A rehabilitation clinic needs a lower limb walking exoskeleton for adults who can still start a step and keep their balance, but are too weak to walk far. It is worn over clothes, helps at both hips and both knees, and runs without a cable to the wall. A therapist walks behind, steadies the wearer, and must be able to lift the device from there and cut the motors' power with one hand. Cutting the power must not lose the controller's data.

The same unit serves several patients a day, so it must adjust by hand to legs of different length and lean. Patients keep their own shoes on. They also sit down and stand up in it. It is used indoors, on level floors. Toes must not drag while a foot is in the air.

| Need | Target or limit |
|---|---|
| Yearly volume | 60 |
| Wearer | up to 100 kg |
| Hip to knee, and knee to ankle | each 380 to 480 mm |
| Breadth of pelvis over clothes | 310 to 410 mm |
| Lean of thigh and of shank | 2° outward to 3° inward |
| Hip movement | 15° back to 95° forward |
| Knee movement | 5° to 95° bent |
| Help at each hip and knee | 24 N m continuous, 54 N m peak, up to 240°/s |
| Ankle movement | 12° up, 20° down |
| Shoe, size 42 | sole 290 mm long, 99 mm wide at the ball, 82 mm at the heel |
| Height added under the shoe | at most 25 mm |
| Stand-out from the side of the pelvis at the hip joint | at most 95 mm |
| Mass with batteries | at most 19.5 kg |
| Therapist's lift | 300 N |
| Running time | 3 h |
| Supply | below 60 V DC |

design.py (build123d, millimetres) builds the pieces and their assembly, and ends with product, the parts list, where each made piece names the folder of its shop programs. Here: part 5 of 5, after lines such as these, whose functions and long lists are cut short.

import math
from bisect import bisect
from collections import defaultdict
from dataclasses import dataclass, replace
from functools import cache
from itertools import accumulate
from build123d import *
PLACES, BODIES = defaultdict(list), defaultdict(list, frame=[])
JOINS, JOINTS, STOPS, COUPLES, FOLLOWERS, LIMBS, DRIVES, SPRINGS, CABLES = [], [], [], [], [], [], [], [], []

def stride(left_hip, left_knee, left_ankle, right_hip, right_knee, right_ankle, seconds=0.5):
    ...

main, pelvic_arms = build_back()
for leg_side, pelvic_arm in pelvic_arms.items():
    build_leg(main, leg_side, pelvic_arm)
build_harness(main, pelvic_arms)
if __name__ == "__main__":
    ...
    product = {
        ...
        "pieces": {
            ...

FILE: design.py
            "Button screw M4x10": {"bought": "ISO7380 M4x10"},
            "Button screw M4x12": {"bought": "ISO7380 M4x12"},
            "Button screw M4x16": {"bought": "ISO7380 M4x16"},
            "Button screw M5x10": {"bought": "ISO7380 M5x10"},
            "Button screw M5x12": {"bought": "ISO7380 M5x12", "finish": "zinc steel"},
            "Button screw M6x30": {"bought": "ISO7380 M6x30"},
            "Sunk screw M4x12": {"bought": "ISO10642 M4x12"},
            "Sunk screw M4x16": {"bought": "ISO10642 M4x16"},
            "Sunk screw M5x12": {"bought": "ISO10642 M5x12"},
            "Sunk screw M6x16": {"bought": "ISO10642 M6x16"},
            "Sunk screw M6x20": {"bought": "ISO10642 M6x20"},
        },
        "bodies": BODIES,
        "joins": JOINS,
        "joints": JOINTS,
        "stops": STOPS,
        "couples": COUPLES,
        "followers": FOLLOWERS,
        "limbs": LIMBS,
        "drives": DRIVES,
        "springs": SPRINGS,
        # Motor rail, 51 V: both packs in series, a 40 A fuse, the power board's two switches in series, and a 20 A fuse to each leg's 6 mm loom (2 x 2 mm2 and the CAN pair, XT60 plugs).
        #   The loom reaches the hip driver on the thigh, and goes on from there to the knee driver on the shank; 4.1 A a motor at rated torque, 9.3 A at peak, 37 A in all.
        # Logic rail, 3.3 V, 0.5 A: from the power board to the controller by the 4 mm link, with the CAN pair, both enable lines and their read-back. The bus ends at the knee drivers.
        # Each driver makes its own 12 V and 3.3 V. Its 5 mm lead has the motor's phases and Hall sensors, its 3 mm lead both encoders; the insole plugs into the knee driver.
        #   Both encoders are absolute. A motor turn is 3.6 degrees of the joint and the spring twists 1 degree at peak, so the torque is known at once after a stop.
        # Each contact of the stop button opens one switch while the logic stays on. Both come up open, the controller can open either, and it tries each alone before it arms them.
        #   There are no brakes and no fan.
        # Charging, 57.4 V, 1.5 A: from the GX12 socket through a 2 A fuse and a diode to both packs; a charger on it holds the motor rail off.
        "cables": CABLES,
        "order": main.steps,
        "show": [stride(5, 55, -10, 15, 14, 2), stride(28, 45, 5, 0, 6, 6), stride(31, 25, 12, -15, 8, 12),
                 stride(15, 14, 2, 5, 55, -10), stride(0, 6, 6, 28, 45, 5), stride(0, 6, 6, 78, 92, 8, 0.9), stride(0, 6, 6, 4, 8, 4, 0.8),
                 stride(78, 92, 8, 0, 6, 6, 0.9), stride(-15, 8, 12, 31, 25, 12, 1)],
        "carries": [{"on": ["Sensor insole-1"], "newtons": 1000}],  # the wearer stands on the foot plates
        "balances": True,  # it walks, but it is the wearer who keeps the balance
        "spec": {"grams": 19500, "volts": 51, "run_hours": 3,
                 "loads": [{"on": "Handle-1", "newtons": 300, "way": [0, 0, 1]}]},  # the therapist's lift
    }
